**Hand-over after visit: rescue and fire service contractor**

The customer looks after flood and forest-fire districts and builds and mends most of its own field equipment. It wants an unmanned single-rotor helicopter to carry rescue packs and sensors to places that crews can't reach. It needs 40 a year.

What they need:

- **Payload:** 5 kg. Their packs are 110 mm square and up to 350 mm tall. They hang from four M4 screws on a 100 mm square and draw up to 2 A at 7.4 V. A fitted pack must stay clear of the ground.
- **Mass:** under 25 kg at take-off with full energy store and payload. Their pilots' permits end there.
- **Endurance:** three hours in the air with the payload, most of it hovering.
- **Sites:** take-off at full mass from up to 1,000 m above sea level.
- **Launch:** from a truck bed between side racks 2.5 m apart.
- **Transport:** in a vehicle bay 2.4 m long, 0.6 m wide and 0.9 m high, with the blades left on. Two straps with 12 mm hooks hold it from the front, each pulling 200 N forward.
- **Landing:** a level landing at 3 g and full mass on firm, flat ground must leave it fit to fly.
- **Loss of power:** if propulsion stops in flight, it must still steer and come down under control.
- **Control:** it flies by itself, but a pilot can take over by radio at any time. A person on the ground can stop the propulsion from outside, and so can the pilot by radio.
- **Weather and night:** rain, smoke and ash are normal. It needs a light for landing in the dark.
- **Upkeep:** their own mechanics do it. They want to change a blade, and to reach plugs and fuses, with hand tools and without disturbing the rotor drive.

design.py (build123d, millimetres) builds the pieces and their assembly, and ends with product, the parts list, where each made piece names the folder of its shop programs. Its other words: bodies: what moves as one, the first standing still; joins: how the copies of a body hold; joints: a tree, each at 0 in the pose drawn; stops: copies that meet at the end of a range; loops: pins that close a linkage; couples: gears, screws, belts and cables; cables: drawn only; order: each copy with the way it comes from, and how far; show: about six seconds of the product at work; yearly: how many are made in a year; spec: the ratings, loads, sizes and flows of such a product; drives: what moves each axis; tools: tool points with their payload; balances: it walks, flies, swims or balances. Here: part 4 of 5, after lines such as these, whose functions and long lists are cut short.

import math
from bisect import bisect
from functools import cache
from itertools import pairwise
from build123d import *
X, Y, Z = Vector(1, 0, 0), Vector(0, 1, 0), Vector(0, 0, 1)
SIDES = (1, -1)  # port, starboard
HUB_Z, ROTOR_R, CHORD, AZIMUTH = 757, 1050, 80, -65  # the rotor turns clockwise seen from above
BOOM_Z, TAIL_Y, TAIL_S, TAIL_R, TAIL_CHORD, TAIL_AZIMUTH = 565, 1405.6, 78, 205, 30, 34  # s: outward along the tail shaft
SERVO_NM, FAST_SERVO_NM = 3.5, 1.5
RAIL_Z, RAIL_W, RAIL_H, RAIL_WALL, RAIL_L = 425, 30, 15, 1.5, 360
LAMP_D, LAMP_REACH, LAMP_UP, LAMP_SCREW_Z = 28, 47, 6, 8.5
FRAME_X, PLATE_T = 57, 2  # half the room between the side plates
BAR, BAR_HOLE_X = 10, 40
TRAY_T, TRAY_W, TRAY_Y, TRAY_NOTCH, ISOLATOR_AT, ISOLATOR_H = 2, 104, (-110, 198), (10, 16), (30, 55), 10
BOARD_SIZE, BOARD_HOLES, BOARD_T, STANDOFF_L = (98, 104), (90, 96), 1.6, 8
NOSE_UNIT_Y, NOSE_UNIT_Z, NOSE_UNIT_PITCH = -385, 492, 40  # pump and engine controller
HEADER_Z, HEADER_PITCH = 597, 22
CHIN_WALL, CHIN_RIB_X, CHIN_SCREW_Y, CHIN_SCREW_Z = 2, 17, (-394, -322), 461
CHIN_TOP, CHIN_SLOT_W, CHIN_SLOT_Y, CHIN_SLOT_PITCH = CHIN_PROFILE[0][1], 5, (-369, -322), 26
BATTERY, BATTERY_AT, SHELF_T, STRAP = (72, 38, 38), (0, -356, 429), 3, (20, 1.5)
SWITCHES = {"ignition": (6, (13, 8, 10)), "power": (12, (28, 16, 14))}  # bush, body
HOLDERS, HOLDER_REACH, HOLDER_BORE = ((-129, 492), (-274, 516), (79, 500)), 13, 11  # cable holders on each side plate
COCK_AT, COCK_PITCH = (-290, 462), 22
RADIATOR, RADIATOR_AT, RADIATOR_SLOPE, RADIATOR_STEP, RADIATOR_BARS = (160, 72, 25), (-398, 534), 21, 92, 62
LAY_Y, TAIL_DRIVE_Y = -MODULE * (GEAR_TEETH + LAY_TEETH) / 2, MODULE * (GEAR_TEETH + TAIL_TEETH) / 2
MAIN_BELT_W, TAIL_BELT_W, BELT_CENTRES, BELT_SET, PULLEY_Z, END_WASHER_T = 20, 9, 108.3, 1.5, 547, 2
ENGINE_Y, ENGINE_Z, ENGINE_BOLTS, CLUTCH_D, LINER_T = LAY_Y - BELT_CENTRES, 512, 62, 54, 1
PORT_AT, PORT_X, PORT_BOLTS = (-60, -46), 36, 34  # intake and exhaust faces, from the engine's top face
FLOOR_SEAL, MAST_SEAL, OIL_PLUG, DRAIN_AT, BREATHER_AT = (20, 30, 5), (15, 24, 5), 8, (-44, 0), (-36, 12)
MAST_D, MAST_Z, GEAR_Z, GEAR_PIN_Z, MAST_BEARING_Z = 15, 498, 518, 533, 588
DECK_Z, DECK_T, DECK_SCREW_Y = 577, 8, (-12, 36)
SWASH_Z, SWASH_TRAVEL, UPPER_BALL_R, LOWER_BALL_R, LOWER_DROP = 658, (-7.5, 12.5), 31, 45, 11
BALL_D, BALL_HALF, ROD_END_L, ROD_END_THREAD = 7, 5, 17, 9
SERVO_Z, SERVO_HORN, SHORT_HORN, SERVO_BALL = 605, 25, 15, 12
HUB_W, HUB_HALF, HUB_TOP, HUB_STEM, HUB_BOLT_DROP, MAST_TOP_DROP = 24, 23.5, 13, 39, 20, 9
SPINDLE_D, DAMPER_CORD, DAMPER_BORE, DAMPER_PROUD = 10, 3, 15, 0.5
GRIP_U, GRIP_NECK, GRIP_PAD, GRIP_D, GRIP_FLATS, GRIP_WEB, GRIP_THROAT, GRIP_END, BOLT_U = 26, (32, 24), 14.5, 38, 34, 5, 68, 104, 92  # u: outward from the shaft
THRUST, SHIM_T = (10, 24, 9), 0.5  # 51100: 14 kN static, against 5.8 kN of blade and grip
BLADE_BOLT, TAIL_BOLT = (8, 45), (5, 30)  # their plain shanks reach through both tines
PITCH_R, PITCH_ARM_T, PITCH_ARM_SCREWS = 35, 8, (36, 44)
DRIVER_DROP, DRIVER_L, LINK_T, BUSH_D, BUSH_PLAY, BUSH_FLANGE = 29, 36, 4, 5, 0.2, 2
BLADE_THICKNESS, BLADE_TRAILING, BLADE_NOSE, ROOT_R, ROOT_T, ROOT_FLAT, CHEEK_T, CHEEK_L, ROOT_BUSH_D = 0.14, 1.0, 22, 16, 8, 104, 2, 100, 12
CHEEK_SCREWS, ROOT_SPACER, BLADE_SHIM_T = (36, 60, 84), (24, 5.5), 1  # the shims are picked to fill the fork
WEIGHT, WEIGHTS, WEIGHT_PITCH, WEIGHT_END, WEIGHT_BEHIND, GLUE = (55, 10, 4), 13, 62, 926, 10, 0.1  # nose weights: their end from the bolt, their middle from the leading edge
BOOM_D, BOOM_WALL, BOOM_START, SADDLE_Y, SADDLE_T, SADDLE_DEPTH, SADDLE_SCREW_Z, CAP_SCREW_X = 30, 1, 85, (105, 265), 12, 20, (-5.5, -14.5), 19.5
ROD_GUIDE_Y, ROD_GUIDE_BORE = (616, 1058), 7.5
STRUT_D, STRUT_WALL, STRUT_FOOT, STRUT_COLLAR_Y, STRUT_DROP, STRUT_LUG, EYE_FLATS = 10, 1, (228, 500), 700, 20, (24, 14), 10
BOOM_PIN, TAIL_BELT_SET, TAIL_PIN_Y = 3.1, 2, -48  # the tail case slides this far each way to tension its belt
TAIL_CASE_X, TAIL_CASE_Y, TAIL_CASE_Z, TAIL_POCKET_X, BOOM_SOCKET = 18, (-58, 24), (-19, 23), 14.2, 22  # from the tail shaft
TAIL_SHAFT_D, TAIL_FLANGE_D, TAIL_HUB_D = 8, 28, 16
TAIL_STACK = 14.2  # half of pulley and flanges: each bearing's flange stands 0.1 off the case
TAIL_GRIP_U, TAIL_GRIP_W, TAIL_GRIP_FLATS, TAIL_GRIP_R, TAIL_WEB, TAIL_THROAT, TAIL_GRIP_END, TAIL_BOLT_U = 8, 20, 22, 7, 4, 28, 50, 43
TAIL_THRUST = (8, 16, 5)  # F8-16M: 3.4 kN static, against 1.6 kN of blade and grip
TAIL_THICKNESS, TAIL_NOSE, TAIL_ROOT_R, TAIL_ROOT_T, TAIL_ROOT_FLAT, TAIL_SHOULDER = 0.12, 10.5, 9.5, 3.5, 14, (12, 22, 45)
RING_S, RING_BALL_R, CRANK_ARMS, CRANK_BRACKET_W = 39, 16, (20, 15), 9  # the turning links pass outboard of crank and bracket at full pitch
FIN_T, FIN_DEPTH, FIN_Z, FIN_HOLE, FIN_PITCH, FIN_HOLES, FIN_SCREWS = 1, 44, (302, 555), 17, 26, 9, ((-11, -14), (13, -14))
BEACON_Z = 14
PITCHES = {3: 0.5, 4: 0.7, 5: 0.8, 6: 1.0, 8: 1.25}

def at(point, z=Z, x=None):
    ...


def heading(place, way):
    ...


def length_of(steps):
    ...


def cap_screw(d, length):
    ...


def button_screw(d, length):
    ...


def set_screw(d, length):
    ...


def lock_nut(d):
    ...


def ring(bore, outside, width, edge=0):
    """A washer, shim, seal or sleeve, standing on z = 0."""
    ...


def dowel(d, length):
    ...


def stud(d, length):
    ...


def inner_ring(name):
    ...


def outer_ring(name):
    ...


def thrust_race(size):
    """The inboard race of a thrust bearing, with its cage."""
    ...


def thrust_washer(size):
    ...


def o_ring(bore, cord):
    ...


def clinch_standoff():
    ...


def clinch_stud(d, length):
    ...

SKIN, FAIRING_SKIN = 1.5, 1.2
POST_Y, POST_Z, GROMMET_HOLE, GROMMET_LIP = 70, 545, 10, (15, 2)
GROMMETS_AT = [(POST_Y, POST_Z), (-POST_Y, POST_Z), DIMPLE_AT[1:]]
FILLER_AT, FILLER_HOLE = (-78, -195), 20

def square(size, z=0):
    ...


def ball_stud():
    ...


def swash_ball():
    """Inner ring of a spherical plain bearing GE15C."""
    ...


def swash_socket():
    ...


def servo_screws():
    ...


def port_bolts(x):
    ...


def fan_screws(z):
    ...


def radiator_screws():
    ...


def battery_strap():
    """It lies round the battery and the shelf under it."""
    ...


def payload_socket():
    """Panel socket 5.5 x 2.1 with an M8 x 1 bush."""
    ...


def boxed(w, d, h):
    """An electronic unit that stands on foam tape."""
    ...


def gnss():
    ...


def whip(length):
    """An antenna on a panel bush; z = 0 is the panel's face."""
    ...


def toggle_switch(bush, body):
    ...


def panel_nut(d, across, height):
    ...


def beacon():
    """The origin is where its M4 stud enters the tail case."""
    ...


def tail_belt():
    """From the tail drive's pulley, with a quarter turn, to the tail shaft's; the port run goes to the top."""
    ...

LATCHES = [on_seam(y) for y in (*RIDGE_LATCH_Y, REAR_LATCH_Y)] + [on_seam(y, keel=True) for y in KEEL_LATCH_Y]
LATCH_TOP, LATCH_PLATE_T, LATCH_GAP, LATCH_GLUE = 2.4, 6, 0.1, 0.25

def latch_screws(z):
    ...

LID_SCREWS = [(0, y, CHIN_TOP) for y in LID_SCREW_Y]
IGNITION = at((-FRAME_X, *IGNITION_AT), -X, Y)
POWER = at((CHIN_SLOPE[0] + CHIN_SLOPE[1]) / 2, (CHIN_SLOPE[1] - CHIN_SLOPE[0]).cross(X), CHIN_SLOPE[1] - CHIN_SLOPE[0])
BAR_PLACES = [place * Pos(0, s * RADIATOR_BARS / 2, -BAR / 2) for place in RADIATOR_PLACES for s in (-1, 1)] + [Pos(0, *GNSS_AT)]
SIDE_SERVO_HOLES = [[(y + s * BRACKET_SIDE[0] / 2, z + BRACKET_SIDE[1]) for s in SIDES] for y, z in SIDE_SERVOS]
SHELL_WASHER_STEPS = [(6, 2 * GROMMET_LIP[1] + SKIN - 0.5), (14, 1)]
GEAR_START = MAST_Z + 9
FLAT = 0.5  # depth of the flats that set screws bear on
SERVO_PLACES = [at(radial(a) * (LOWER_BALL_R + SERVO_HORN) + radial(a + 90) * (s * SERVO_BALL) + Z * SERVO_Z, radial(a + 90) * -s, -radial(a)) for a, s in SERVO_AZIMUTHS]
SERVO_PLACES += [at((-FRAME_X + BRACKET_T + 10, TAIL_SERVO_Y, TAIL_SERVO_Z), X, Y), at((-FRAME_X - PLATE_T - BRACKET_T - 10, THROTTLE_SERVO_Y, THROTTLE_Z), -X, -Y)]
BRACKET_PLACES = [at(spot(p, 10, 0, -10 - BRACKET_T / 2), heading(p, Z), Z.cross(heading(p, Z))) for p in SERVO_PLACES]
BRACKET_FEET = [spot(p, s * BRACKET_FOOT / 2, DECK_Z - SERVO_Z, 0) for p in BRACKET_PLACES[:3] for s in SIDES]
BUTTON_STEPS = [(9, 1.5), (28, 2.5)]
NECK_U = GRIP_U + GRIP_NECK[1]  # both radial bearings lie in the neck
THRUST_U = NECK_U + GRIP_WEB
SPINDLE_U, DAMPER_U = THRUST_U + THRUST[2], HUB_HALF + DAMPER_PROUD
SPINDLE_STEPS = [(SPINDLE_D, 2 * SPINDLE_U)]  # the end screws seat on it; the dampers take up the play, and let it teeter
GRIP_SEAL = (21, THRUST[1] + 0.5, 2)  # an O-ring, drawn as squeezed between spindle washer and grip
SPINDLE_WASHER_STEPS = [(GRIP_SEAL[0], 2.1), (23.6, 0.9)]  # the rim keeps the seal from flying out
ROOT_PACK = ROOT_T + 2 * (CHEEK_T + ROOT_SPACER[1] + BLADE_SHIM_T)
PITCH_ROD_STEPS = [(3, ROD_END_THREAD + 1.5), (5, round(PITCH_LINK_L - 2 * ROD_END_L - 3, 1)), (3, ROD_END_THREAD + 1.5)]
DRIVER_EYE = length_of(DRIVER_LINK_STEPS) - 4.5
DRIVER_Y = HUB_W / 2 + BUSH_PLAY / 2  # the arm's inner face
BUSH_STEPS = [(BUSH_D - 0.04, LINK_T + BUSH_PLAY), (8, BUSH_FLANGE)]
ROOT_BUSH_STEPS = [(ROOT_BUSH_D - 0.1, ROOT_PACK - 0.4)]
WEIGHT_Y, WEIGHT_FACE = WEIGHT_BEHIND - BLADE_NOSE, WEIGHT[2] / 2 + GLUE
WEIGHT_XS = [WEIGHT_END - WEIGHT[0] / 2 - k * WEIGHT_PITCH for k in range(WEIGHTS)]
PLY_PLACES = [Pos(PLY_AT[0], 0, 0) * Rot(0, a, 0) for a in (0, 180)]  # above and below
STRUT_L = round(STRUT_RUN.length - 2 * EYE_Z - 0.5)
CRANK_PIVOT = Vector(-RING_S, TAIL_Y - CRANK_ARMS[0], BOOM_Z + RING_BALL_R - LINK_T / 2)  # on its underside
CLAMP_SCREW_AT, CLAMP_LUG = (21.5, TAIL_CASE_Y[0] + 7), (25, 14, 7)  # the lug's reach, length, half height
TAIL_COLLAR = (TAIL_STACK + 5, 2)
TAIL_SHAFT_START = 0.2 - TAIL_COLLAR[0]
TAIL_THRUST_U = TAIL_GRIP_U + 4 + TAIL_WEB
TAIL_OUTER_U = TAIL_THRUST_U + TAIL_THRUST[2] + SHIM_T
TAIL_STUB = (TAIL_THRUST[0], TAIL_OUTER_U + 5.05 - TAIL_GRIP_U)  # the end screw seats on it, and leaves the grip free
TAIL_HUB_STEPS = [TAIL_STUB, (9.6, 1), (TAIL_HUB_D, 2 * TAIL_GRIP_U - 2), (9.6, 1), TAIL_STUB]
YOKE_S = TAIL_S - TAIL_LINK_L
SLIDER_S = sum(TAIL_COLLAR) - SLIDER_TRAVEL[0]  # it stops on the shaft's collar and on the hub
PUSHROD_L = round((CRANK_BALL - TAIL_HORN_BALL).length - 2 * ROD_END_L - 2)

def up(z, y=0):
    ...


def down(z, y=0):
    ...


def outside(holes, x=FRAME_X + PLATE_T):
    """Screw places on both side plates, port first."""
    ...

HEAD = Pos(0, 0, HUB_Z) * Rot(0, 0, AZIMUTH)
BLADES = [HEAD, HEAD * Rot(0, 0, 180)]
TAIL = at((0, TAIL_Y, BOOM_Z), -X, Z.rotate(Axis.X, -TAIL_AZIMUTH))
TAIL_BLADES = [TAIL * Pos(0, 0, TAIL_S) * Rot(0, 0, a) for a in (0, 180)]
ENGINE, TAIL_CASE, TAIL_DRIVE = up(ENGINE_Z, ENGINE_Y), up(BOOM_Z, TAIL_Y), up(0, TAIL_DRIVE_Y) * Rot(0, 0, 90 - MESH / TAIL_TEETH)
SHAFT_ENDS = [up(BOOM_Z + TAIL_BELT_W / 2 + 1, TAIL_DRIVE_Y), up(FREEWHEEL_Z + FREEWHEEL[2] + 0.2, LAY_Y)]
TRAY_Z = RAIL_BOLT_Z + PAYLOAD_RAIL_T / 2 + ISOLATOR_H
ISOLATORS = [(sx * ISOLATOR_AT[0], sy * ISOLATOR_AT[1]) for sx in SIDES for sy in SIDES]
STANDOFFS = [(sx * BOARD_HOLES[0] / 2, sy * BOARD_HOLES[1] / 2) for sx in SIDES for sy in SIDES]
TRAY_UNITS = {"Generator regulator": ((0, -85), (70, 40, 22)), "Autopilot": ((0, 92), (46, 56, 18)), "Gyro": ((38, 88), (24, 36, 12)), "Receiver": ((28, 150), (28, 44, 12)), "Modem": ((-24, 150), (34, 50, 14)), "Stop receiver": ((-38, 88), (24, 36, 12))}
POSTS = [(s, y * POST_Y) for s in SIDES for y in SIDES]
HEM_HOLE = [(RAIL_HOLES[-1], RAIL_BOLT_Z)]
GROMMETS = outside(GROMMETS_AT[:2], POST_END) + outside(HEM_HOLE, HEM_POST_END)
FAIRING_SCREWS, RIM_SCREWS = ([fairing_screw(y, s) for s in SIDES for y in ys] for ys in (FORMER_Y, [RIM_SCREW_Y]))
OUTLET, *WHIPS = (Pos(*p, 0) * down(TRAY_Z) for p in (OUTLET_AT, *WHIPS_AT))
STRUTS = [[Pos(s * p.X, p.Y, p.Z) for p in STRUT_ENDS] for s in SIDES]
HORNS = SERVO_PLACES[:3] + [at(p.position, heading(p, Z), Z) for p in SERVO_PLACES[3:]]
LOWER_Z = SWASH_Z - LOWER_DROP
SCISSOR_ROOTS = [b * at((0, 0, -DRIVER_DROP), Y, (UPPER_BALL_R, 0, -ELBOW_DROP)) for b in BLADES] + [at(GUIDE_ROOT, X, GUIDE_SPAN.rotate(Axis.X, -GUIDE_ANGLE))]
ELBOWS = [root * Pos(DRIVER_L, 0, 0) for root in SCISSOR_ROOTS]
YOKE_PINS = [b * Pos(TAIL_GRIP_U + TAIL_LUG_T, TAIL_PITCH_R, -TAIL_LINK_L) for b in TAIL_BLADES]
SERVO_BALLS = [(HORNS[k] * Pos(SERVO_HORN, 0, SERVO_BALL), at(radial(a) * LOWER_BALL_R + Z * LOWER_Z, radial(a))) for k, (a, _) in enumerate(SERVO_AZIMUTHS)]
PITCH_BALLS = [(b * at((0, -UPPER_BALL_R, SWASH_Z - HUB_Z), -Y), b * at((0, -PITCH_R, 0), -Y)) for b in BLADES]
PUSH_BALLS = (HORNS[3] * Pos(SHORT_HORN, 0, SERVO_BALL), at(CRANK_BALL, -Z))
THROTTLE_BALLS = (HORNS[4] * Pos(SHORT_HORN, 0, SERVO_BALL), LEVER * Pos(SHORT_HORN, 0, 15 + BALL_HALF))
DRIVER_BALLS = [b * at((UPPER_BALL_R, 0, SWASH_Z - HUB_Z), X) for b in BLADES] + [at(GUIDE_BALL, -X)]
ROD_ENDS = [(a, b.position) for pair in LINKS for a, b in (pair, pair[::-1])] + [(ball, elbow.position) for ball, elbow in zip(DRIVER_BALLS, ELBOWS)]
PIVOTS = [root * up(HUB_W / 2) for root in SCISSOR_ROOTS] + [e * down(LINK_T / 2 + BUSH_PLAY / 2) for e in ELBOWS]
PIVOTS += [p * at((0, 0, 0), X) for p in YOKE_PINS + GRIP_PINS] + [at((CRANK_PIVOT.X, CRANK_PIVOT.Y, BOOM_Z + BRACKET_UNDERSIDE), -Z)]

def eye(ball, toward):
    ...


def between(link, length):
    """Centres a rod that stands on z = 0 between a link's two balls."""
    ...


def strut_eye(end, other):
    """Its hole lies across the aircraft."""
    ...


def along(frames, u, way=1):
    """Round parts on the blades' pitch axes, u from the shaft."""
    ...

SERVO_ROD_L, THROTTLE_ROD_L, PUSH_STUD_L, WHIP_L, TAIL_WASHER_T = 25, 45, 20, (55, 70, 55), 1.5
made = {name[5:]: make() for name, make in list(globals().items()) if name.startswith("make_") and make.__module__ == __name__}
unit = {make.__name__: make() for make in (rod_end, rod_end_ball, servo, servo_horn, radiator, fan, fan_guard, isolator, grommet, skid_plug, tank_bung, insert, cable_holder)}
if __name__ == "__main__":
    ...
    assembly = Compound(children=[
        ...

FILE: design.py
        *[at((s * (FRAME_X + PLATE_T), y, POST_Z), s * X, s * Y) * made["tank_pad"] for s, y in POSTS],  # Tank pad
        *[at((s * (FRAME_X + PLATE_T), y, POST_Z), s * X) * made["shell_post"] for s, y in POSTS],  # Shell post
        *[p * clinch_stud(4, 12) for p in outside(GROMMETS_AT[:2], FRAME_X)],  # Post stud
        *[p * made["hem_post"] for p in outside(HEM_HOLE, FRAME_X + PLATE_T + RAIL_W)],  # Hem post
        *[p * down(0) * cap_screw(4, 40) for p in outside(HEM_HOLE, FRAME_X)],  # Hem bolt
        # electrics
        *[Pos(x, y, TRAY_Z - ISOLATOR_H) * unit["isolator"] for x, y in ISOLATORS],  # Isolator
        up(TRAY_Z) * made["tray"],  # Tray-1
        *[Pos(x, y, TRAY_Z + TRAY_T) * button_screw(3, 6) for x, y in ISOLATORS],  # Tray screw
        *[Pos(x, y, TRAY_Z) * clinch_standoff() for x, y in STANDOFFS],  # Standoff
        up(TRAY_Z + STANDOFF_L) * made["control_board"],  # Control board-1
        *[Pos(x, y, TRAY_Z + STANDOFF_L + BOARD_T) * button_screw(3, 6) for x, y in STANDOFFS],  # Board screw
        Pos(*TRAY_UNITS["Generator regulator"][0], TRAY_Z + TRAY_T) * boxed(*TRAY_UNITS["Generator regulator"][1]),  # Generator regulator-1
        Pos(*TRAY_UNITS["Autopilot"][0], TRAY_Z + TRAY_T) * boxed(*TRAY_UNITS["Autopilot"][1]),  # Autopilot-1
        Pos(*TRAY_UNITS["Gyro"][0], TRAY_Z + TRAY_T) * boxed(*TRAY_UNITS["Gyro"][1]),  # Gyro-1
        Pos(*TRAY_UNITS["Receiver"][0], TRAY_Z + TRAY_T) * boxed(*TRAY_UNITS["Receiver"][1]),  # Receiver-1
        Pos(*TRAY_UNITS["Modem"][0], TRAY_Z + TRAY_T) * boxed(*TRAY_UNITS["Modem"][1]),  # Modem-1
        Pos(*TRAY_UNITS["Stop receiver"][0], TRAY_Z + TRAY_T) * boxed(*TRAY_UNITS["Stop receiver"][1]),  # Stop receiver-1
        WHIPS[0] * whip(WHIP_L[0]),  # Radio antenna-1
        WHIPS[1] * whip(WHIP_L[1]),  # Modem antenna-1
        WHIPS[2] * whip(WHIP_L[2]),  # Stop antenna-1
        *[p * down(-TRAY_T) * panel_nut(6, 8, 2) for p in WHIPS],  # Antenna nut
        BAR_PLACES[4] * up(BAR / 2) * gnss(),  # Satellite receiver-1
        *[BAR_PLACES[4] * at((s * BAR_HOLE_X, 0, -BAR / 2), -Z) * cap_screw(3, 16) for s in SIDES],  # Antenna screw
        Pos(0, 0, 0) * made["chin_box"],  # Chin box-1
        *[p * unit["insert"] for p in outside([(y, CHIN_SCREW_Z) for y in CHIN_SCREW_Y], FRAME_X)],  # Chin insert
        *[p * button_screw(3, 6) for p in outside([(y, CHIN_SCREW_Z) for y in CHIN_SCREW_Y])],  # Chin screw
        up(CHIN_TOP) * made["chin_lid"],  # Chin lid-1
        *[Pos(p) * unit["insert"] for p in LID_SCREWS],  # Lid insert
        *[Pos(p) * up(CHIN_WALL) * button_screw(3, 6) for p in LID_SCREWS],  # Lid screw
        Pos(BATTERY_AT) * boxed(*BATTERY),  # Battery-1
        Pos(BATTERY_AT) * battery_strap(),  # Battery strap-1
        IGNITION * toggle_switch(*SWITCHES["ignition"]),  # Ignition switch-1
        IGNITION * panel_nut(6, 8, 2),  # Switch nut-1
        POWER * toggle_switch(*SWITCHES["power"]),  # Power switch-1
        POWER * panel_nut(12, 14, 2.5),  # Power nut-1
        OUTLET * payload_socket(),  # Payload socket-1
        OUTLET * down(-TRAY_T) * panel_nut(8, 13, 4),  # Socket nut-1
        *[at((s * FRAME_X, y, z), -s * X, Z) * unit["cable_holder"] for s in SIDES for y, z in HOLDERS],  # Cable holder
        *[p * button_screw(3, 8) for p in outside(HOLDERS)],  # Holder screw
        # mast, servos and swashplate
        up(MAST_Z + 0.2) * Rot(0, 0, AZIMUTH) * made["mast"],  # Mast-1
        up(GEAR_START) * Rot(0, 0, AZIMUTH) * made["main_gear"],  # Main gear-1
        HEAD * at((-12, 0, GEAR_PIN_Z - HUB_Z), X) * dowel(5, 24),  # Gear pin-1
        *[up(z) * inner_ring("6002") for z in (MAST_Z, MAST_BEARING_Z)],  # Mast bearing inner
        *[up(z) * outer_ring("6002") for z in (MAST_Z, MAST_BEARING_Z)],  # Mast bearing outer
        down(MAST_Z) * ring(6.4, 17, 3),  # Mast washer-1
        down(MAST_Z - 3) * cap_screw(6, 14),  # Mast screw-1
        up(MAST_BEARING_Z + 9) * made["mast_collar"],  # Mast collar-1
        at((MAST_D / 2 + 6, 0, MAST_BEARING_Z + 14.5), X) * set_screw(4, 6),  # Collar screw-1
        up(DECK_Z) * made["deck"],  # Deck-1
        *[p * made["servo_bracket"] for p in BRACKET_PLACES],  # Servo bracket
        *[at(p, -Z) * cap_screw(3, 16) for p in BRACKET_FEET],  # Foot screw
        *[at((x, y, z), way) * button_screw(3, 8) for holes, x, way in zip(SIDE_SERVO_HOLES, (-FRAME_X, -FRAME_X - PLATE_T), (X, -X)) for y, z in holes],  # Bracket screw
        *[p * unit["servo"] for p in SERVO_PLACES[:3]],  # Servo
        *[p * unit["servo_horn"] for p in HORNS[:3]],  # Servo horn
        *[p * unit["servo"] for p in SERVO_PLACES[3:]],  # Fast servo
        *[p * unit["servo_horn"] for p in HORNS[3:]],  # Fast servo horn
        *[p * Pos(q) * button_screw(3, 8) for p in SERVO_PLACES for q in servo_screws()],  # Servo screw
        up(SWASH_Z) * swash_ball(),  # Swash ball-1
        up(SWASH_Z) * swash_socket(),  # Swash socket-1
        up(SWASH_Z) * Rot(0, 0, AZIMUTH) * made["upper_swash"],  # Upper swash-1
        up(SWASH_Z - 13) * inner_ring("6806"),  # Swash bearing inner-1
        up(SWASH_Z - 13) * outer_ring("6806"),  # Swash bearing outer-1
        up(LOWER_Z) * made["lower_swash"],  # Lower swash-1
        # links
        *[eye(ball, toward) * unit["rod_end"] for ball, toward in ROD_ENDS],  # Rod end
        *[ball * unit["rod_end_ball"] for ball, _ in ROD_ENDS],  # Rod end ball
        *[ball * up(BALL_HALF) * cap_screw(3, 14) for ball, _ in ROD_ENDS],  # Link screw

        *[between(link, SERVO_ROD_L) * up(SERVO_ROD_L) * stud(3, SERVO_ROD_L) for link in SERVO_BALLS],  # Servo rod
        *[between(link, length_of(PITCH_ROD_STEPS)) * made["pitch_rod"] for link in PITCH_BALLS],  # Pitch rod
        between(PUSH_BALLS, PUSHROD_L) * made["pushrod"],  # Pushrod-1
        *[between(PUSH_BALLS, PUSHROD_L) * up(z + PUSH_STUD_L / 2) * stud(3, PUSH_STUD_L) for z in (0, PUSHROD_L)],  # Pushrod stud
        between(THROTTLE_BALLS, THROTTLE_ROD_L) * up(THROTTLE_ROD_L) * stud(3, THROTTLE_ROD_L),  # Throttle rod-1
        *[p * made["pivot_bush"] for p in PIVOTS],  # Pivot bush
        *[p * up(length_of(BUSH_STEPS)) * button_screw(3, 10) for p in PIVOTS],  # Pivot screw
        # rotor head
        HEAD * made["hub"],  # Hub-1
        HEAD * at((HUB_W / 2, 0, -HUB_BOLT_DROP), X) * cap_screw(4, 30),  # Hub bolt-1
        HEAD * at((-HUB_W / 2, 0, -HUB_BOLT_DROP), -X) * lock_nut(4),  # Hub nut-1
        HEAD * up(HUB_TOP) * made["head_button"],  # Head button-1
        HEAD * up(HUB_TOP + length_of(BUTTON_STEPS)) * button_screw(3, 10),  # Button screw-1
        along(BLADES, -length_of(SPINDLE_STEPS) / 2)[0] * made["spindle"],  # Spindle-1
        *[p * o_ring(SPINDLE_D, DAMPER_CORD) for k in (2.5, 1.5, 0.5) for p in along(BLADES, DAMPER_U - k * DAMPER_CORD)],  # Damper
        *[p * made["step_washer"] for p in along(BLADES, DAMPER_U)],  # Step washer
        *[b * at((GRIP_U, 0, 0), X, -Y) * made["grip"] for b in BLADES],  # Grip
        *[p * inner_ring("6900") for p in along(BLADES, GRIP_U)],  # Neck bearing inner
        *[p * outer_ring("6900") for p in along(BLADES, GRIP_U)],  # Neck bearing outer
        *[p * inner_ring("6800") for p in along(BLADES, NECK_U - 5)],  # Grip bearing inner
        *[p * outer_ring("6800") for p in along(BLADES, NECK_U - 5)],  # Grip bearing outer
        *[p * thrust_race(THRUST) for p in along(BLADES, THRUST_U)],  # Thrust cage
        *[p * thrust_washer(THRUST) for p in along(BLADES, THRUST_U + 0.7 * THRUST[2])],  # Thrust race
        *[p * made["spindle_washer"] for p in along(BLADES, SPINDLE_U)],  # Spindle washer
        *[p * ring(*GRIP_SEAL, 0.3) for p in along(BLADES, SPINDLE_U)],  # Grip seal
        *[p * cap_screw(6, 16) for p in along(BLADES, SPINDLE_U + length_of(SPINDLE_WASHER_STEPS))],  # Spindle screw
        *[b * made["pitch_arm"] for b in BLADES],  # Pitch arm
        *[b * at((u, -GRIP_PAD - 4, 0), -Y) * cap_screw(3, 8) for b in BLADES for u in PITCH_ARM_SCREWS],  # Arm screw
        *[root * up(DRIVER_Y) * made["driver_arm"] for root in SCISSOR_ROOTS],  # Driver arm
        *[at(e.position, e.position - ball.position, heading(e, Z)) * up(-DRIVER_EYE) * made["driver_link"] for e, ball in zip(ELBOWS, DRIVER_BALLS)],  # Driver link
        *[b * Pos(BOLT_U, 0, 0) * made["main_blade"] for b in BLADES],  # Main blade
        *[b * Pos(BOLT_U, 0, z) * made["blade_cheek"] for b in BLADES for z in (ROOT_T / 2, -ROOT_T / 2 - CHEEK_T)],  # Blade cheek
        *[b * Pos(BOLT_U + x, 0, ROOT_T / 2 + CHEEK_T) * button_screw(3, 16) for b in BLADES for x in CHEEK_SCREWS],  # Cheek screw
        *[b * at((BOLT_U + x, 0, -ROOT_T / 2 - CHEEK_T), -Z) * lock_nut(3) for b in BLADES for x in CHEEK_SCREWS],  # Cheek nut
        *[b * Pos(BOLT_U, 0, z) * made["root_spacer"] for b in BLADES for z in (ROOT_T / 2 + CHEEK_T, BLADE_SHIM_T - ROOT_PACK / 2)],  # Root spacer
        *[b * Pos(BOLT_U, 0, z) * ring(ROOT_BUSH_D + 0.1, ROOT_SPACER[0], BLADE_SHIM_T) for b in BLADES for z in (ROOT_PACK / 2 - BLADE_SHIM_T, -ROOT_PACK / 2)],  # Blade shim
        *[b * Pos(BOLT_U + x, WEIGHT_Y, -WEIGHT[2] / 2) * made["blade_weight"] for b in BLADES for x in WEIGHT_XS],  # Blade weight
        *[b * Pos(BOLT_U, 0, 0) * made["weight_cover"] for b in BLADES],  # Weight cover
        *[b * Pos(BOLT_U, 0, 0) * p * made["blade_skin"] for b in BLADES for p in PLY_PLACES],  # Blade skin
        *[b * Pos(BOLT_U, 0, -length_of(ROOT_BUSH_STEPS) / 2) * made["root_bush"] for b in BLADES],  # Root bush
        *[b * Pos(BOLT_U, 0, GRIP_FLATS / 2) * ring(8.4, 16, 1.6) for b in BLADES],  # Blade washer
        *[b * Pos(BOLT_U, 0, GRIP_FLATS / 2 + 1.6) * cap_screw(*BLADE_BOLT) for b in BLADES],  # Blade bolt
        *[b * at((BOLT_U, 0, -GRIP_FLATS / 2), -Z) * lock_nut(BLADE_BOLT[0]) for b in BLADES],  # Blade nut
        # boom and tail
        at((0, BOOM_START, BOOM_Z), Y, -Z) * made["boom"],  # Boom-1
        *[down(BOOM_Z - SADDLE_DEPTH, y) * cap_screw(3, 6) for y in SADDLE_Y],  # Boom screw
        up(BOOM_Z, STRUT_COLLAR_Y) * made["strut_collar"],  # Strut collar-1
        *[between(ends, STRUT_L) * made["strut"] for ends in STRUTS],  # Strut
        *[strut_eye(*pair) * made["strut_eye"] for ends in STRUTS for pair in (ends, ends[::-1])],  # Strut eye
        *[p * button_screw(4, 20) for p in outside([STRUT_FOOT]) + outside([(STRUT_COLLAR_Y, BOOM_Z - STRUT_DROP)], STRUT_LUG[0] / 2 + EYE_FLATS)],  # Strut screw
        *[p * down(0) * lock_nut(4) for p in outside([STRUT_FOOT], FRAME_X - EYE_FLATS)],  # Strut nut
        *[up(BOOM_Z, y) * made["rod_guide"] for y in ROD_GUIDE_Y],  # Rod guide
        *[up(BOOM_Z, y) * made["boom_saddle"] for y in SADDLE_Y],  # Boom saddle
        *[up(BOOM_Z, y) * made["boom_cap"] for y in SADDLE_Y],  # Boom cap
        *[Pos(s * CAP_SCREW_X, y, BOOM_Z + 13) * cap_screw(3, 20) for y in SADDLE_Y for s in SIDES],  # Cap screw
        *[p * up(-TAIL_BELT_W / 2 - 1) * made["tail_pulley"] for p in (TAIL_DRIVE * up(BOOM_Z), TAIL * Rot(0, 0, 90))],  # Tail pulley
        *[p * at((TAIL_SHAFT_D / 2 - FLAT + 4, 0, 0), X) * set_screw(3, 4) for p in (TAIL_DRIVE * up(BOOM_Z), TAIL * Rot(0, 0, 90))],  # Tail pulley screw
        *[p * up(TAIL_BELT_W / 2 + 1) * made["tail_flange"] for p in (down(BOOM_Z, TAIL_DRIVE_Y), TAIL, TAIL * down(0))],  # Tail flange
        *[p * made["pulley_washer"] for p in SHAFT_ENDS],  # Pulley washer
        *[p * up(END_WASHER_T) * button_screw(4, 10) for p in SHAFT_ENDS],  # Pulley screw
        up(BOOM_Z, TAIL_DRIVE_Y) * tail_belt(),  # Tail belt-1
        TAIL_CASE * made["tail_case"],  # Tail case-1
        TAIL_CASE * Pos(*CLAMP_SCREW_AT, CLAMP_LUG[2]) * cap_screw(3, 14),  # Clamp screw-1
        TAIL_CASE * down(TAIL_CASE_Z[0], TAIL_PIN_Y) * cap_screw(3, 5),  # Tail case screw-1
        *[p * up(TAIL_STACK) * inner_ring("F688") for p in (TAIL, TAIL * down(0))],  # Tail bearing inner
        *[p * up(TAIL_STACK) * outer_ring("F688") for p in (TAIL, TAIL * down(0))],  # Tail bearing outer
        TAIL * Rot(0, 0, 90) * up(TAIL_SHAFT_START) * made["tail_shaft"],  # Tail shaft-1
        TAIL * down(-TAIL_COLLAR[0]) * ring(4.3, 10.5, 1),  # Tail shaft washer-1
        TAIL * down(-TAIL_COLLAR[0] - 1) * button_screw(4, 8),  # Tail shaft screw-1
        TAIL * up(SLIDER_S) * made["slider"],  # Slider-1
        TAIL * up(RING_S - 2) * inner_ring("6700"),  # Slider bearing inner-1
        TAIL * up(RING_S - 2) * outer_ring("6700"),  # Slider bearing outer-1
        TAIL_CASE * at((-RING_S, 0, 0), -X, Z) * made["slider_ring"],  # Slider ring-1
        TAIL_CASE * Pos(-RING_S, 0, RING_BALL_R) * ball_stud(),  # Ball stud-1
        TAIL * up(YOKE_S) * made["yoke"],  # Yoke-1
        *[p * at((BUSH_PLAY / 2, 0, 0), X, Z) * made["tail_link"] for p in YOKE_PINS],  # Tail link
        Pos(CRANK_PIVOT) * made["bellcrank"],  # Bellcrank-1
        TAIL_BLADES[0] * at((-length_of(TAIL_HUB_STEPS) / 2, 0, 0), X, -Z) * made["tail_hub"],  # Tail hub-1
        TAIL_BLADES[0] * at((0, TAIL_SHAFT_D / 2 - FLAT + 4, 0), Y) * set_screw(4, 4),  # Tail hub screw-1
        *[b * at((TAIL_GRIP_U, 0, 0), X, Y) * made["tail_grip"] for b in TAIL_BLADES],  # Tail grip
        *[p * inner_ring("MR148") for p in along(TAIL_BLADES, TAIL_GRIP_U)],  # Tail neck bearing inner
        *[p * outer_ring("MR148") for p in along(TAIL_BLADES, TAIL_GRIP_U)],  # Tail neck bearing outer
        *[p * inner_ring("688") for p in along(TAIL_BLADES, TAIL_OUTER_U)],  # Tail grip bearing inner
        *[p * outer_ring("688") for p in along(TAIL_BLADES, TAIL_OUTER_U)],  # Tail grip bearing outer
        *[p * thrust_race(TAIL_THRUST) for p in along(TAIL_BLADES, TAIL_THRUST_U)],  # Tail thrust cage
        *[p * thrust_washer(TAIL_THRUST) for p in along(TAIL_BLADES, TAIL_THRUST_U + 0.7 * TAIL_THRUST[2])],  # Tail thrust race
        *[p * ring(TAIL_THRUST[0] + 0.1, 10.5, SHIM_T) for p in along(TAIL_BLADES, TAIL_OUTER_U - SHIM_T)],  # Tail shim
        *[p * ring(4.1, 10.5, TAIL_WASHER_T) for p in along(TAIL_BLADES, TAIL_GRIP_U + TAIL_STUB[1])],  # Tail grip washer
        *[p * cap_screw(4, 10) for p in along(TAIL_BLADES, TAIL_GRIP_U + TAIL_STUB[1] + TAIL_WASHER_T)],  # Tail grip screw
        *[b * at((TAIL_BOLT_U, 0, 0), -Z, X) * made["tail_blade"] for b in TAIL_BLADES],  # Tail blade
        *[b * at((TAIL_BOLT_U, 0, s * TAIL_ROOT_T / 2), s * Z) * made["tail_spacer"] for b in TAIL_BLADES for s in SIDES],  # Tail spacer
        *[b * at((TAIL_BOLT_U, 0, -TAIL_GRIP_FLATS / 2), -Z) * ring(5.3, 10, 1) for b in TAIL_BLADES],  # Tail blade washer
        *[b * at((TAIL_BOLT_U, 0, -TAIL_GRIP_FLATS / 2 - 1), -Z) * cap_screw(*TAIL_BOLT) for b in TAIL_BLADES],  # Tail blade bolt
        *[b * Pos(TAIL_BOLT_U, 0, TAIL_GRIP_FLATS / 2) * lock_nut(TAIL_BOLT[0]) for b in TAIL_BLADES],  # Tail blade nut
        Pos(0, TAIL_Y, 0) * made["fin"],  # Fin-1
        *[p * button_screw(3, 5) for p in outside([(TAIL_Y + y, BOOM_Z + z) for y, z in FIN_SCREWS], TAIL_CASE_X + FIN_T)],  # Fin screw
        TAIL_CASE * Pos(0, TAIL_CASE_Y[1], BEACON_Z) * beacon(),  # Beacon-1
        TAIL_CASE * at((0, TAIL_CASE_Y[1] - 5, BEACON_Z), -Y) * lock_nut(4),  # Beacon nut-1
        # shell
        Pos(0, 0, 0) * made["front_former"],  # Front former-1
        Pos(0, 0, 0) * made["middle_former"],  # Middle former-1
        Pos(0, 0, 0) * made["rear_former"],  # Rear former-1
        Pos(0, 0, 0) * made["port_fairing"],  # Port fairing-1
        Pos(0, 0, 0) * made["starboard_fairing"],  # Starboard fairing-1
        *[p * up(-SKIN - 0.3) * unit["insert"] for p in FAIRING_SCREWS + RIM_SCREWS],  # Former insert
        *[p * button_screw(3, 6) for p in FAIRING_SCREWS + RIM_SCREWS],  # Fairing screw
        Pos(0, 0, 0) * made["port_shell"],  # Port shell-1
        Pos(0, 0, 0) * made["starboard_shell"],  # Starboard shell-1
        *[p * made["latch"] for p in LATCHES],  # Latch
        *[p * made["latch_plate"] for p in LATCHES],  # Latch plate
        *[p * at(q, -Z) * unit["insert"] for p in LATCHES for q in latch_screws(-LATCH_PLATE_T)],  # Latch insert
        *[p * Pos(q) * button_screw(3, 8) for p in LATCHES for q in latch_screws(LATCH_TOP)],  # Latch screw
        *[p * unit["grommet"] for p in GROMMETS],  # Grommet
        *[p * made["shell_washer"] for p in GROMMETS],  # Shell washer
        *[p * up(length_of(SHELL_WASHER_STEPS)) * button_screw(4, 14) for p in GROMMETS],  # Shell screw
    ])


# ---------------------------------------------------------------- product
def copies(names, *numbers):
    """copies("Grip, Pitch arm", 1, 2) names copies 1 and 2 of each; without numbers, copy 1."""
    return [f"{name}-{n}" for name in names.split(", ") for n in numbers or (1,)]


def first(names, count):
    return copies(names, *range(1, count + 1))


def bearing(name, *numbers):
    return copies(f"{name} inner, {name} outer", *numbers)


def balls(*numbers):
    return copies("Rod end ball, Link screw", *numbers)


def bushes(*numbers):
    return copies("Pivot bush, Pivot screw", *numbers)


def weights(k):
    return first("Blade weight", k * WEIGHTS)[-WEIGHTS:]


def servos(k):
    """Case and horn; the last two work tail and throttle."""
    return copies("Servo, Servo horn", k) if k <= 3 else copies("Fast servo, Fast servo horn", k - 3)


def threads(d, depth, way, *points, male=False, pitch=None):
    return [{"male": male, "d": d, "pitch": pitch or PITCHES[d], "from": Vector(p), "to": Vector(p) + way * depth} for p in points]


def bought(name, grams, finish, material, **more):
    return {"bought": name, "grams": grams, "finish": finish, "material": material, **more}


def joined(how, ones, others):
    return [[a, b, how] for a, b in zip(ones, others * len(ones) if len(others) == 1 else others, strict=True)]


def hinge(name, on, place, axis=Z, limits=None, **more):
    """The joint bears the name of the body that it moves."""
    return {"name": name, "type": "hinge", "on": on, "moves": name, "at": place.position, "axis": heading(place, axis), **({"range": limits} if limits else {}), **more}


def link(name, on, pair):
    """A rod hangs on its first ball and points at the second."""
    return {"name": name, "type": "ball", "on": on, "moves": name, "at": pair[0].position, "axis": (pair[1].position - pair[0].position).normalized()}


def put(names, way=None, travel=40):
    return {"put": copies(names) if isinstance(names, str) else names, **({} if way is None else {"from": way, "travel": travel})}


def group(name, steps, way, travel):
    return [{"group": name, "steps": steps}, put([f"@{name}"], way, travel)]


def each(names, places, travel=30):
    """One step for each copy, along the z axis of its place."""
    return [put([name], heading(place, Z), travel) for name, place in zip(names, places, strict=True)]


def rod(name, ends, pair):
    """Screws a rod end on each end of a rod."""
    way = (pair[1].position - pair[0].position).normalized()
    return [put([name]), *(put(copies("Rod end, Rod end ball", n), way * s, 20) for n, s in zip(ends, (-1, 1)))]


def link_screws(*numbers):
    return each(copies("Link screw", *numbers), [ROD_ENDS[n - 1][0] for n in numbers], 16)


def pivots(*numbers):
    return [step for n in numbers for step in each(bushes(n), [PIVOTS[n - 1]] * 2, 30)]


RED, BARE = "#d01018", "aluminium"
AL6061, AL7075, AL5052, ALLOY, CASE_STEEL = "aluminium 6061-T6", "aluminium 7075-T6", "aluminium 5052-H32", "alloy steel 42CrMo4", "case-hardening steel 16MnCr5"
# Made pieces by material and finish
MADE = {
    ("ASA", f"{RED} paint"): "Port shell, Starboard shell, Port fairing, Starboard fairing",
    ("PA12", f"{RED} paint"): "Latch",
    ("acetal (POM)", "black plastic"): "Chin lid",
    ("PA12", "black plastic"): "Chin box, Front former, Middle former, Rear former, Rod guide, Latch plate",
    ("HDPE", "white plastic"): "Tank",
    ("foam", "black foam"): "Tank pad",
    ("spruce", "white paint"): "Main blade, Weight cover",
    ("plywood", "white paint"): "Blade skin",
    ("brass C260", "brass"): "Blade weight",
    ("phenolic laminate", "black plastic"): "Tail blade",
    ("FR4", "green"): "Control board",
    (AL5052, "#e0301c paint"): "Fin",
    (AL6061, f"{RED} paint"): "Shell washer",
    (AL5052, BARE): "Tray, Heat shield",
    (AL6061, BARE): "Leg A, Leg B, Skid, Tie ring, Lower rail, Rail sleeve, Cross bar, Payload rail, Shell post, Gear case, Gear cover, Clutch housing, Clutch bridge, Deck, Servo bracket, Boom, Boom saddle, Boom cap, Pushrod, Lay spacer, Head button, "
    "Hem post, Mast tower, Bridge pillar, Strut, Strut eye, Strut collar, Root spacer, Tail spacer",
    (AL6061, "#303032 paint"): "Brace",
    (AL6061, "black anodised aluminium"): "Lamp clamp, Tail case, Slider ring, Yoke, Tail link, Bellcrank",
    (AL7075, "black anodised aluminium"): "Side plate, Tail grip",
    (AL7075, "red anodised aluminium"): "Grip, Driver arm",
    (AL7075, BARE): "Hub, Pitch arm, Upper swash, Lower swash, Driver link, Mast collar, Drive flange, Tail flange, Blade cheek, Pulley washer",
    (AL7075, "grey anodised aluminium"): "Lay pulley, Engine pulley, Tail pulley",
    (CASE_STEEL, "steel"): "Main gear, Lay shaft, Tail drive shaft",
    (ALLOY, "steel"): "Mast, Spindle, Tail shaft",
    (ALLOY, "blackened steel"): "Tail hub, Spindle washer",
    (ALLOY, "nickel"): "Pitch rod",
    ("steel C45", "blackened steel"): "Clutch drum",
    ("stainless steel 303", "stainless steel"): "Step washer, Root bush",
    ("phosphor bronze", "bronze"): "Slider",
    ("brass C360", "brass"): "Pivot bush",
}
# Ball bearings are of the sealed kind (2RS), and cap screws of class 12.9. Every screw that has no lock nut is set in thread-locker, and the rod ends grip their rods as lock nuts do
STANDARD = {
    "ISO7380 M3x5": "Fin screw",
    "ISO7380 M3x6": "Tray screw, Board screw, Chin screw, Lid screw, Fairing screw",
    "ISO7380 M3x8": "Unit screw, Header screw, Bracket screw, Servo screw, Shield screw, Cock screw, Holder screw",
    "ISO7380 M3x10": "Pivot screw, Button screw",
    "ISO7380 M3x16": "Cheek screw",
    "ISO7380 M3x22": "Fan screw",
    "ISO7380 M4x8": "Case screw, Tail shaft screw",
    "ISO7380 M4x10": "Housing screw, Bridge screw, Deck screw, Saddle screw, Bar screw, Pulley screw",
    "ISO7380 M4x14": "Pillar screw",
    "ISO7380 M4x20": "Strut screw",
    "ISO7380 M5x10": "Drum screw, Crank screw",
    "ISO4762 M3x5": "Tail case screw",
    "ISO4762 M3x6": "Boom screw",
    "ISO4762 M3x8": "Arm screw",
    "ISO4762 M3x10": "Cover screw",
    "ISO4762 M3x14": "Link screw, Clamp screw",
    "ISO4762 M3x16": "Lamp screw, Radiator screw, Antenna screw, Foot screw",
    "ISO4762 M3x20": "Cap screw",
    "ISO4762 M3x50": "Tower screw",
    "ISO4762 M4x10": "Tail grip screw",
    "ISO4762 M4x30": "Hub bolt",
    "ISO4762 M4x40": "Rail bolt, Hem bolt",
    "ISO4762 M5x16": "Engine screw, Intake screw",
    "ISO4762 M5x65": "Muffler bolt",
    "ISO4762 M6x14": "Mast screw",
    "ISO4762 M6x16": "Spindle screw",
    "ISO4026 M3x4": "Tail pulley screw",
    "ISO4026 M4x4": "Tail hub screw",
    "ISO4026 M4x6": "Collar screw",
    "ISO4026 M5x10": "Engine pulley screw",
    "ISO10511 M3": "Cheek nut, Shield nut",
    "ISO10511 M4": "Rail nut, Hub nut, Strut nut, Beacon nut",
    "ISO7040 M5": "Tail blade nut",
    "ISO7040 M8": "Blade nut",
    "ISO7089 M5": "Tail blade washer",
    "ISO7089 M8": "Blade washer",
    "ISO4035 M8x1": "Socket nut",
    "JACK 5.5x2.1": "Payload socket",
    "ISO2338 3x8": "Case dowel",
    f"ROD M3x{SERVO_ROD_L}": "Servo rod",
    f"ROD M3x{THROTTLE_ROD_L}": "Throttle rod",
    f"ROD M3x{PUSH_STUD_L}": "Pushrod stud",
    "ORING 10x3": "Damper",
    "STANDOFF M3x8": "Standoff",
    "STUD M4x12": "Post stud",
    "INSERT M3x4": "Chin insert, Lid insert, Former insert, Latch insert",
    "BEARING 6002": "Mast bearing inner, Mast bearing outer",
    "BEARING 6800": "Grip bearing inner, Grip bearing outer",
    "BEARING 688": "Tail grip bearing inner, Tail grip bearing outer",
    "BEARING 6900": "Neck bearing inner, Neck bearing outer",
    "BEARING 6901": "Pinion bearing inner, Pinion bearing outer, Drum bearing inner, Drum bearing outer",
}
ENGINE_NAME = "two-stroke petrol motor 60 cm3 4.5 kW, water-cooled and injected, with 200 W starter-generator, crank pick-up and coolant sensor"
SERVO_NAMES = {"Servo": f"high-voltage brushless servo 40 x 20, 7.4 V 3 A, {SERVO_NM} N m, 0.12 s", "Fast servo": f"high-voltage brushless servo 40 x 20, 7.4 V 3 A, {FAST_SERVO_NM} N m, 0.06 s"}
UNITS = {
    "Engine": bought(ENGINE_NAME, 1900, BARE, "aluminium", threads=threads(5, 8, -Z, *square(ENGINE_BOLTS)) + [t for s in SIDES for t in threads(5, 12, -s * X, *port_bolts(s * PORT_X))]),
    "Crankshaft": bought(ENGINE_NAME, 150, "steel", "steel", threads=threads(5, 10, -Z, (0, 0, 11.8))),
    "Clutch": bought("centrifugal clutch 54 mm", 130, "blackened steel", "steel"),
    "Clutch liner": bought("friction liner 54 x 14 x 1, aramid fibre in phenolic resin", 4, "brown plastic", "phenolic laminate"),
    "Muffler": bought("side muffler for 60 cm3", 220, BARE, "aluminium"),
    "Throttle body": bought("throttle body 15 mm with fuel pump, injector and air filter", 110, BARE, "aluminium"),
    "Throttle lever": bought("throttle body 15 mm with fuel pump, injector and air filter", 8, "brass", "brass", threads=threads(3, 5.9, -Z, (SHORT_HORN, 0, 15))),
    "Radiator": bought("radiator 160 x 72 x 25", 190, "black paint", "aluminium", threads=threads(3, 7, -Z, *fan_screws(RADIATOR[2])) + threads(3, 8, Z, *radiator_screws())),
    "Fan": bought("fan 70 x 15, 5 V 2 W", 42, "black plastic", "PBT"),
    "Fan guard": bought("fan guard 70", 9, "chrome", "steel"),
    "Water pump": bought("coolant pump 7.4 V 8 W", 85, "black plastic", "PPS", threads=threads(3, 8, Z, *((s * NOSE_UNIT_PITCH / 2, 0, 0) for s in SIDES))),
    "Engine controller": bought("ignition and injection controller 7.4 V 10 W", 80, "black paint", "aluminium", threads=threads(3, 8, Z, *((s * NOSE_UNIT_PITCH / 2, 0, 0) for s in SIDES))),
    "Header tank": bought("coolant header tank 35 ml", 30, "white plastic", "PP", threads=threads(3, 8, Z, *((s * HEADER_PITCH / 2, 0, 0) for s in SIDES)) + threads(12, 14, -Y, (0, 16, -FILLER_AT[0] - FRAME_X - PLATE_T), pitch=1)),
    "Filler cap": bought("coolant filler neck M12 x 1 with pressure cap", 14, "#f07818 plastic", "PP", threads=threads(12, 10, Z, (0, 0, 0), male=True, pitch=1)),
    "Tank bung": bought("expanding fuel tank bung 16 mm with elbow nipple", 7, "black rubber", "rubber NBR"),
    "Fuel cock": bought("fuel cock with filter and filling nipple", 32, BARE, "aluminium", threads=threads(3, 8, Z, *((s * COCK_PITCH / 2, 0, 0) for s in SIDES))),
    "Main belt": bought("toothed belt HTD 400-5M-20, high-power grade CXP", 28, "black rubber", "rubber"),
    "Tail belt": bought("toothed belt HTD 2760-5M-9", 85, "black rubber", "rubber"),
    "Freewheel": bought("roller freewheel with bearings HFL1226 12 x 18 x 26, 12.2 N m", 18, "steel", "steel"),
    "Gear pin": bought("hardened dowel pin ISO 8734 5 x 24", 3.7, "steel", "steel"),
    "Mast seal": bought("lip seal 15 x 24 x 5", 2, "black rubber", "rubber NBR"),
    "Floor seal": bought("lip seal 20 x 30 x 5", 3, "black rubber", "rubber NBR"),
    "Grip seal": bought("O-ring 21 x 2", 0.3, "black rubber", "rubber NBR"),
    "Drain plug": bought("magnetic oil drain plug M8 with sealing ring", 6, "zinc steel", "steel", threads=threads(OIL_PLUG, 7, -Z, (0, 0, 0), male=True)),
    "Breather plug": bought("oil filler plug M8 with breather and sealing ring", 8, "brass", "brass", threads=threads(OIL_PLUG, 7, -Z, (0, 0, 0), male=True)),
    "Hall sensor": bought("Hall gear-tooth sensor 7.4 V, open collector", 3, "black plastic", "PA6"),
    **{name: bought(kind, 66, "black anodised aluminium", "aluminium") for name, kind in SERVO_NAMES.items()},
    **{f"{name} horn": bought(kind, 5, BARE, "aluminium", threads=threads(3, 5, Z, (SERVO_HORN, 0, 2), (SHORT_HORN, 0, 2))) for name, kind in SERVO_NAMES.items()},
    "Rod end": bought("rod end M3 with 7 mm ball", 1, "black plastic", "PA6-GF30", threads=threads(3, ROD_END_THREAD + 1, -X, (ROD_END_L, 0, 0))),
    "Rod end ball": bought("rod end M3 with 7 mm ball", 1, "steel", "steel"),
    "Ball stud": bought("ball stud 5 mm M3", 1, "steel", "steel", threads=threads(3, 3.5, -Z, (0, 0, -3.5), male=True)),
    "Swash ball": bought("spherical plain bearing GE15C", 12, "chrome", "steel"),
    "Swash socket": bought("spherical plain bearing GE15C", 13, "steel", "steel"),
    **{f"Swash bearing {part}": bought("ball bearing 6806-2RS 30 x 42 x 7", 12, "steel", "steel") for part in ("inner", "outer")},
    **{f"Slider bearing {part}": bought("ball bearing 6700-2RS 10 x 15 x 4", 1, "steel", "steel") for part in ("inner", "outer")},
    **{f"Tail bearing {part}": bought("flanged ball bearing F688-2RS 8 x 16 x 5", 2, "steel", "steel") for part in ("inner", "outer")},
    **{f"Tail neck bearing {part}": bought("ball bearing MR148-2RS 8 x 14 x 4", 1, "steel", "steel") for part in ("inner", "outer")},
    **{f"Thrust {part}": bought("thrust ball bearing 51100 10 x 24 x 9", grams, "steel", "steel") for part, grams in (("cage", 12), ("race", 7))},
    **{f"Tail thrust {part}": bought("thrust ball bearing F8-16M 8 x 16 x 5", grams, "steel", "steel") for part, grams in (("cage", 2.5), ("race", 1.5))},
    "Tail shim": bought("shim ring 8 x 10.5 x 0.5", 0.15, "steel", "steel"),
    "Blade shim": bought("blade shim 12 x 24 x 1", 0.4, "white plastic", "PA6"),
    **{
        name: bought(f"shanked blade bolt M{d} x {length}, class 12.9, {plain} plain", grams, "blackened steel", "steel", threads=threads(d, length - plain, -Z, (0, 0, -plain), male=True))
        for name, (d, length), plain, grams in (("Blade bolt", BLADE_BOLT, GRIP_FLATS, 24), ("Tail blade bolt", TAIL_BOLT, TAIL_GRIP_FLATS, 6))
    },
    **{f"{name} washer": bought("heavy washer DIN 7349 M5", 2.4, "zinc steel", "steel") for name in ("Crank", "Drum")},
    "Mast washer": bought("heavy washer DIN 7349 M6", 4.6, "zinc steel", "steel"),
    "Tail shaft washer": bought("washer 4.3 x 10.5 x 1", 0.6, "zinc steel", "steel"),
    "Tail grip washer": bought("hardened washer 4.1 x 10.5 x 1.5", 0.9, "steel", "steel"),
    "Shell screw": {"bought": "ISO7380 M4x14", "finish": f"{RED} paint"},
    "Latch screw": {"bought": "ISO7380 M3x8", "finish": f"{RED} paint"},
    "Grommet": bought("push-in grommet 6 x 10 x 1.5, flange 15", 1, f"{RED} plastic", "rubber EPDM"),
    "Skid plug": bought("ribbed tube plug for 16 x 1.5", 1.5, "light grey plastic", "TPE"),
    "Isolator": bought("rubber mount 12 x 10 M3, 65 N/mm", 4, "black rubber", "rubber NR", threads=threads(3, 6, -Z, (0, 0, 0), male=True) + threads(3, 5.5, -Z, (0, 0, ISOLATOR_H))),
    "Battery": bought("Li-ion pack 7.4 V 5600 mAh 40 A with protection and thermistor", 220, "blue plastic", "PVC"),
    "Battery strap": bought("hook-and-loop strap 20 x 250", 4, "black fabric", "fabric"),
    "Cable holder": bought("cable holder 11 mm M3 with rubber liner", 3, "black anodised aluminium", "aluminium", threads=threads(3, 7, Z, (0, 0, 0))),
    "Generator regulator": bought("rectifier, charger and starter drive 8.2 V 200 W, with start input", 90, "black paint", "aluminium"),
    "Autopilot": bought("autopilot 5 V 3 W with attitude unit and barometer", 55, "dark grey plastic", "ABS"),
    "Gyro": bought("three-axis flybarless gyro unit with governor, 7.4 V 1 W", 14, "black anodised aluminium", "aluminium"),
    "Receiver": bought("radio receiver 2.4 GHz 7.4 V with serial output", 14, "black plastic", "ABS"),
    "Stop receiver": bought("coded stop receiver 433 MHz 7.4 V, open collector, with hand-held transmitter", 15, "black plastic", "ABS"),
    **{f"{name} antenna": bought(f"whip antenna {band}, bush M6 x 0.75", 7, "black plastic", "TPU", threads=threads(6, 7, -Z, (0, 0, 0), male=True, pitch=0.75)) for name, band in (("Radio", "2.4 GHz"), ("Modem", "900 MHz"), ("Stop", "433 MHz"))},
    "Modem": bought("telemetry modem 900 MHz 5 V 1 W", 30, "black paint", "aluminium"),
    "Satellite receiver": bought("satellite receiver and compass 5 V on its foot", 45, "black plastic", "ABS", threads=threads(3, 8, Z, *((s * BAR_HOLE_X, 0, 0) for s in SIDES))),
    "Ignition switch": bought("toggle switch 28 V 5 A, bush M6 x 0.75", 5, "chrome", "brass", threads=threads(6, 8, Z, (0, 0, -3), male=True, pitch=0.75)),
    **{f"{name} nut": bought("panel nut M6 x 0.75", 0.4, "chrome", "brass", threads=threads(6, 2, Z, (0, 0, 0), pitch=0.75)) for name in ("Switch", "Antenna")},
    "Power switch": bought("toggle switch 28 V 30 A, bush M12 x 1", 26, "chrome", "brass", threads=threads(12, 8, Z, (0, 0, -3), male=True, pitch=1)),
    "Power nut": bought("panel nut M12 x 1", 1.2, "chrome", "brass", threads=threads(12, 2.5, Z, (0, 0, 0), pitch=1)),
    "Searchlight": bought("twin LED searchlight 7.4 V 10 W", 70, "black paint", "aluminium", threads=threads(3, 9, -Y, *((0, -0.5, s * LAMP_SCREW_Z) for s in SIDES))),
    "Beacon": bought("LED beacon 7.4 V 1 W", 14, "black plastic", "PC", threads=threads(4, 11, -Y, (0, 0, 0), male=True)),
}

PAIR, THREE = (1, 2), (1, 2, 3)
BODIES = {
    "frame": [],
    "rotor": copies("Mast, Main gear, Gear pin, Mast washer, Mast screw, Mast collar, Collar screw, Hub, Hub bolt, Hub nut, Head button, Button screw, Spindle") + first("Damper", 6)
    + first("Mast bearing inner, Step washer, Neck bearing inner, Grip bearing inner, Thrust race, Spindle washer, Grip seal, Spindle screw", 2) + bushes(1, 2),
    "lay shaft": copies("Lay shaft, Lay spacer") + copies("Pulley washer, Pulley screw", 2) + first("Pinion bearing inner", 2),
    "lay pulley": copies("Lay pulley, Freewheel"),
    "drum": copies("Clutch drum, Clutch liner, Engine pulley, Engine pulley screw, Drum washer, Drum screw") + first("Drum bearing inner, Drive flange", 2),
    "crank": copies("Crankshaft, Clutch, Crank washer, Crank screw"),
    "tail drive": copies("Tail drive shaft, Tail pulley, Tail pulley screw, Tail flange, Pulley washer, Pulley screw") + copies("Pinion bearing inner", 3, 4),
    "swash ball": copies("Swash ball"),
    "upper swash": copies("Swash socket, Upper swash, Swash bearing inner") + balls(7, 9, 15, 16),
    "lower swash": copies("Lower swash, Swash bearing outer") + balls(2, 4, 6, 17),
    **{f"servo {k}": copies("Servo horn", k) + balls(2 * k - 1) for k in THREE},
    **{f"servo link {k}": copies("Servo rod", k) + copies("Rod end", 2 * k - 1, 2 * k) for k in THREE},
    **{f"grip {k}": copies("Grip, Neck bearing outer, Grip bearing outer, Thrust cage, Pitch arm, Blade bolt, Blade washer, Blade nut", k) + copies("Arm screw", 2 * k - 1, 2 * k) + balls(6 + 2 * k) for k in PAIR},
    **{f"blade {k}": copies("Main blade, Root bush, Weight cover", k) + weights(k) + copies("Blade skin, Blade cheek, Root spacer, Blade shim", 2 * k - 1, 2 * k) + copies("Cheek screw, Cheek nut", 3 * k - 2, 3 * k - 1, 3 * k) for k in PAIR},
    **{f"pitch link {k}": copies("Pitch rod", k) + copies("Rod end", 5 + 2 * k, 6 + 2 * k) for k in PAIR},
    **{f"driver arm {k}": copies("Driver arm", k) + bushes(3 + k) for k in THREE},
    **{f"driver link {k}": copies("Driver link", k) + copies("Rod end", 14 + k) for k in THREE},
    "tail rotor": copies("Tail shaft, Tail shaft washer, Tail shaft screw, Tail hub, Tail hub screw") + copies("Tail pulley, Tail pulley screw", 2) + copies("Tail flange", 2, 3)
    + first("Tail bearing inner, Tail neck bearing inner, Tail grip bearing inner, Tail thrust race, Tail shim, Tail grip washer, Tail grip screw", 2),
    "slider": copies("Slider, Slider bearing inner, Yoke") + bushes(7, 8),
    "slider ring": copies("Slider ring, Slider bearing outer, Ball stud"),
    **{f"tail link {k}": copies("Tail link", k) for k in PAIR},
    **{f"tail grip {k}": copies("Tail grip, Tail neck bearing outer, Tail grip bearing outer, Tail thrust cage, Tail blade bolt, Tail blade washer, Tail blade nut", k) + bushes(8 + k) for k in PAIR},
    **{f"tail blade {k}": copies("Tail blade", k) + copies("Tail spacer", 2 * k - 1, 2 * k) for k in PAIR},
    "bellcrank": copies("Bellcrank") + balls(12),
    "tail servo": servos(4)[1:] + balls(11),
    "pushrod": copies("Pushrod") + first("Pushrod stud", 2) + copies("Rod end", 11, 12),
    "throttle servo": servos(5)[1:] + balls(13),
    "throttle link": copies("Throttle rod") + copies("Rod end", 13, 14),
    "throttle": copies("Throttle lever") + balls(14),
}

LEGS = ["Leg A-1", "Leg B-1", "Leg A-2", "Leg B-2"]
FORMERS = copies("Front former, Middle former, Rear former")
# Pressed bearings and the yoke are also set in retaining compound, and the gear cover and the main gear's bore in joint sealant
JOINS = [
    *joined("weld", LEGS, copies("Skid", 1, 2, 2, 1)),
    *joined("weld", LEGS, copies("Lower rail", 1, 2, 2, 1)),
    *joined("weld", LEGS, copies("Brace", 1, 1, 2, 2)),
    *joined("weld", first("Rail sleeve", 10), copies("Lower rail", *[1] * 5, *[2] * 5)),
    *joined("weld", first("Tie ring", 2), LEGS[:2]),
    *joined("press", first("Skid plug", 4), copies("Skid", 1, 1, 2, 2)),
    *joined("clamp", copies("Searchlight, Lamp clamp"), copies("Brace")),
    *joined("press", first("Case dowel", 2) + copies("Pinion bearing outer", 1, 3) + copies("Mast bearing outer, Floor seal"), copies("Gear case")),
    *joined("press", copies("Pinion bearing outer", 2, 4) + copies("Mast seal"), copies("Gear cover")),
    *joined("glue", copies("Hall sensor, Clutch liner"), copies("Gear cover, Clutch drum")),

    *joined("press", copies("Mast bearing outer", 2) + first("Drum bearing outer", 2), copies("Deck, Clutch housing, Clutch bridge")),
    *joined("press", copies("Gear pin, Freewheel"), copies("Main gear, Lay pulley")),
    *joined("press", copies("Swash socket, Swash bearing inner"), copies("Upper swash")),
    *joined("press", copies("Swash bearing outer"), copies("Lower swash")),
    *joined("press", first("Neck bearing outer, Grip bearing outer", 2), copies("Grip", 1, 2, 1, 2)),
    *joined("press", first("Tail neck bearing outer, Tail grip bearing outer", 2), copies("Tail grip", 1, 2, 1, 2)),
    *joined("press", first("Mast bearing inner", 2), copies("Mast")),
    *joined("press", first("Grip seal", 2), first("Spindle washer", 2)),  # stretched on, and greased
    *joined("press", first("Tail neck bearing inner", 2), copies("Tail hub")),  # a push fit
    *joined("glue", first("Tail bearing outer", 2), copies("Tail case")),  # in retaining compound, which sets after the shaft's end screw is tight
    *joined("press", copies("Yoke, Slider bearing inner, Slider bearing outer"), copies("Slider, Slider, Slider ring")),
    *joined("glue", first("Blade cheek", 4) + first("Root bush, Weight cover", 2), copies("Main blade", 1, 1, 2, 2, 1, 2, 1, 2)),
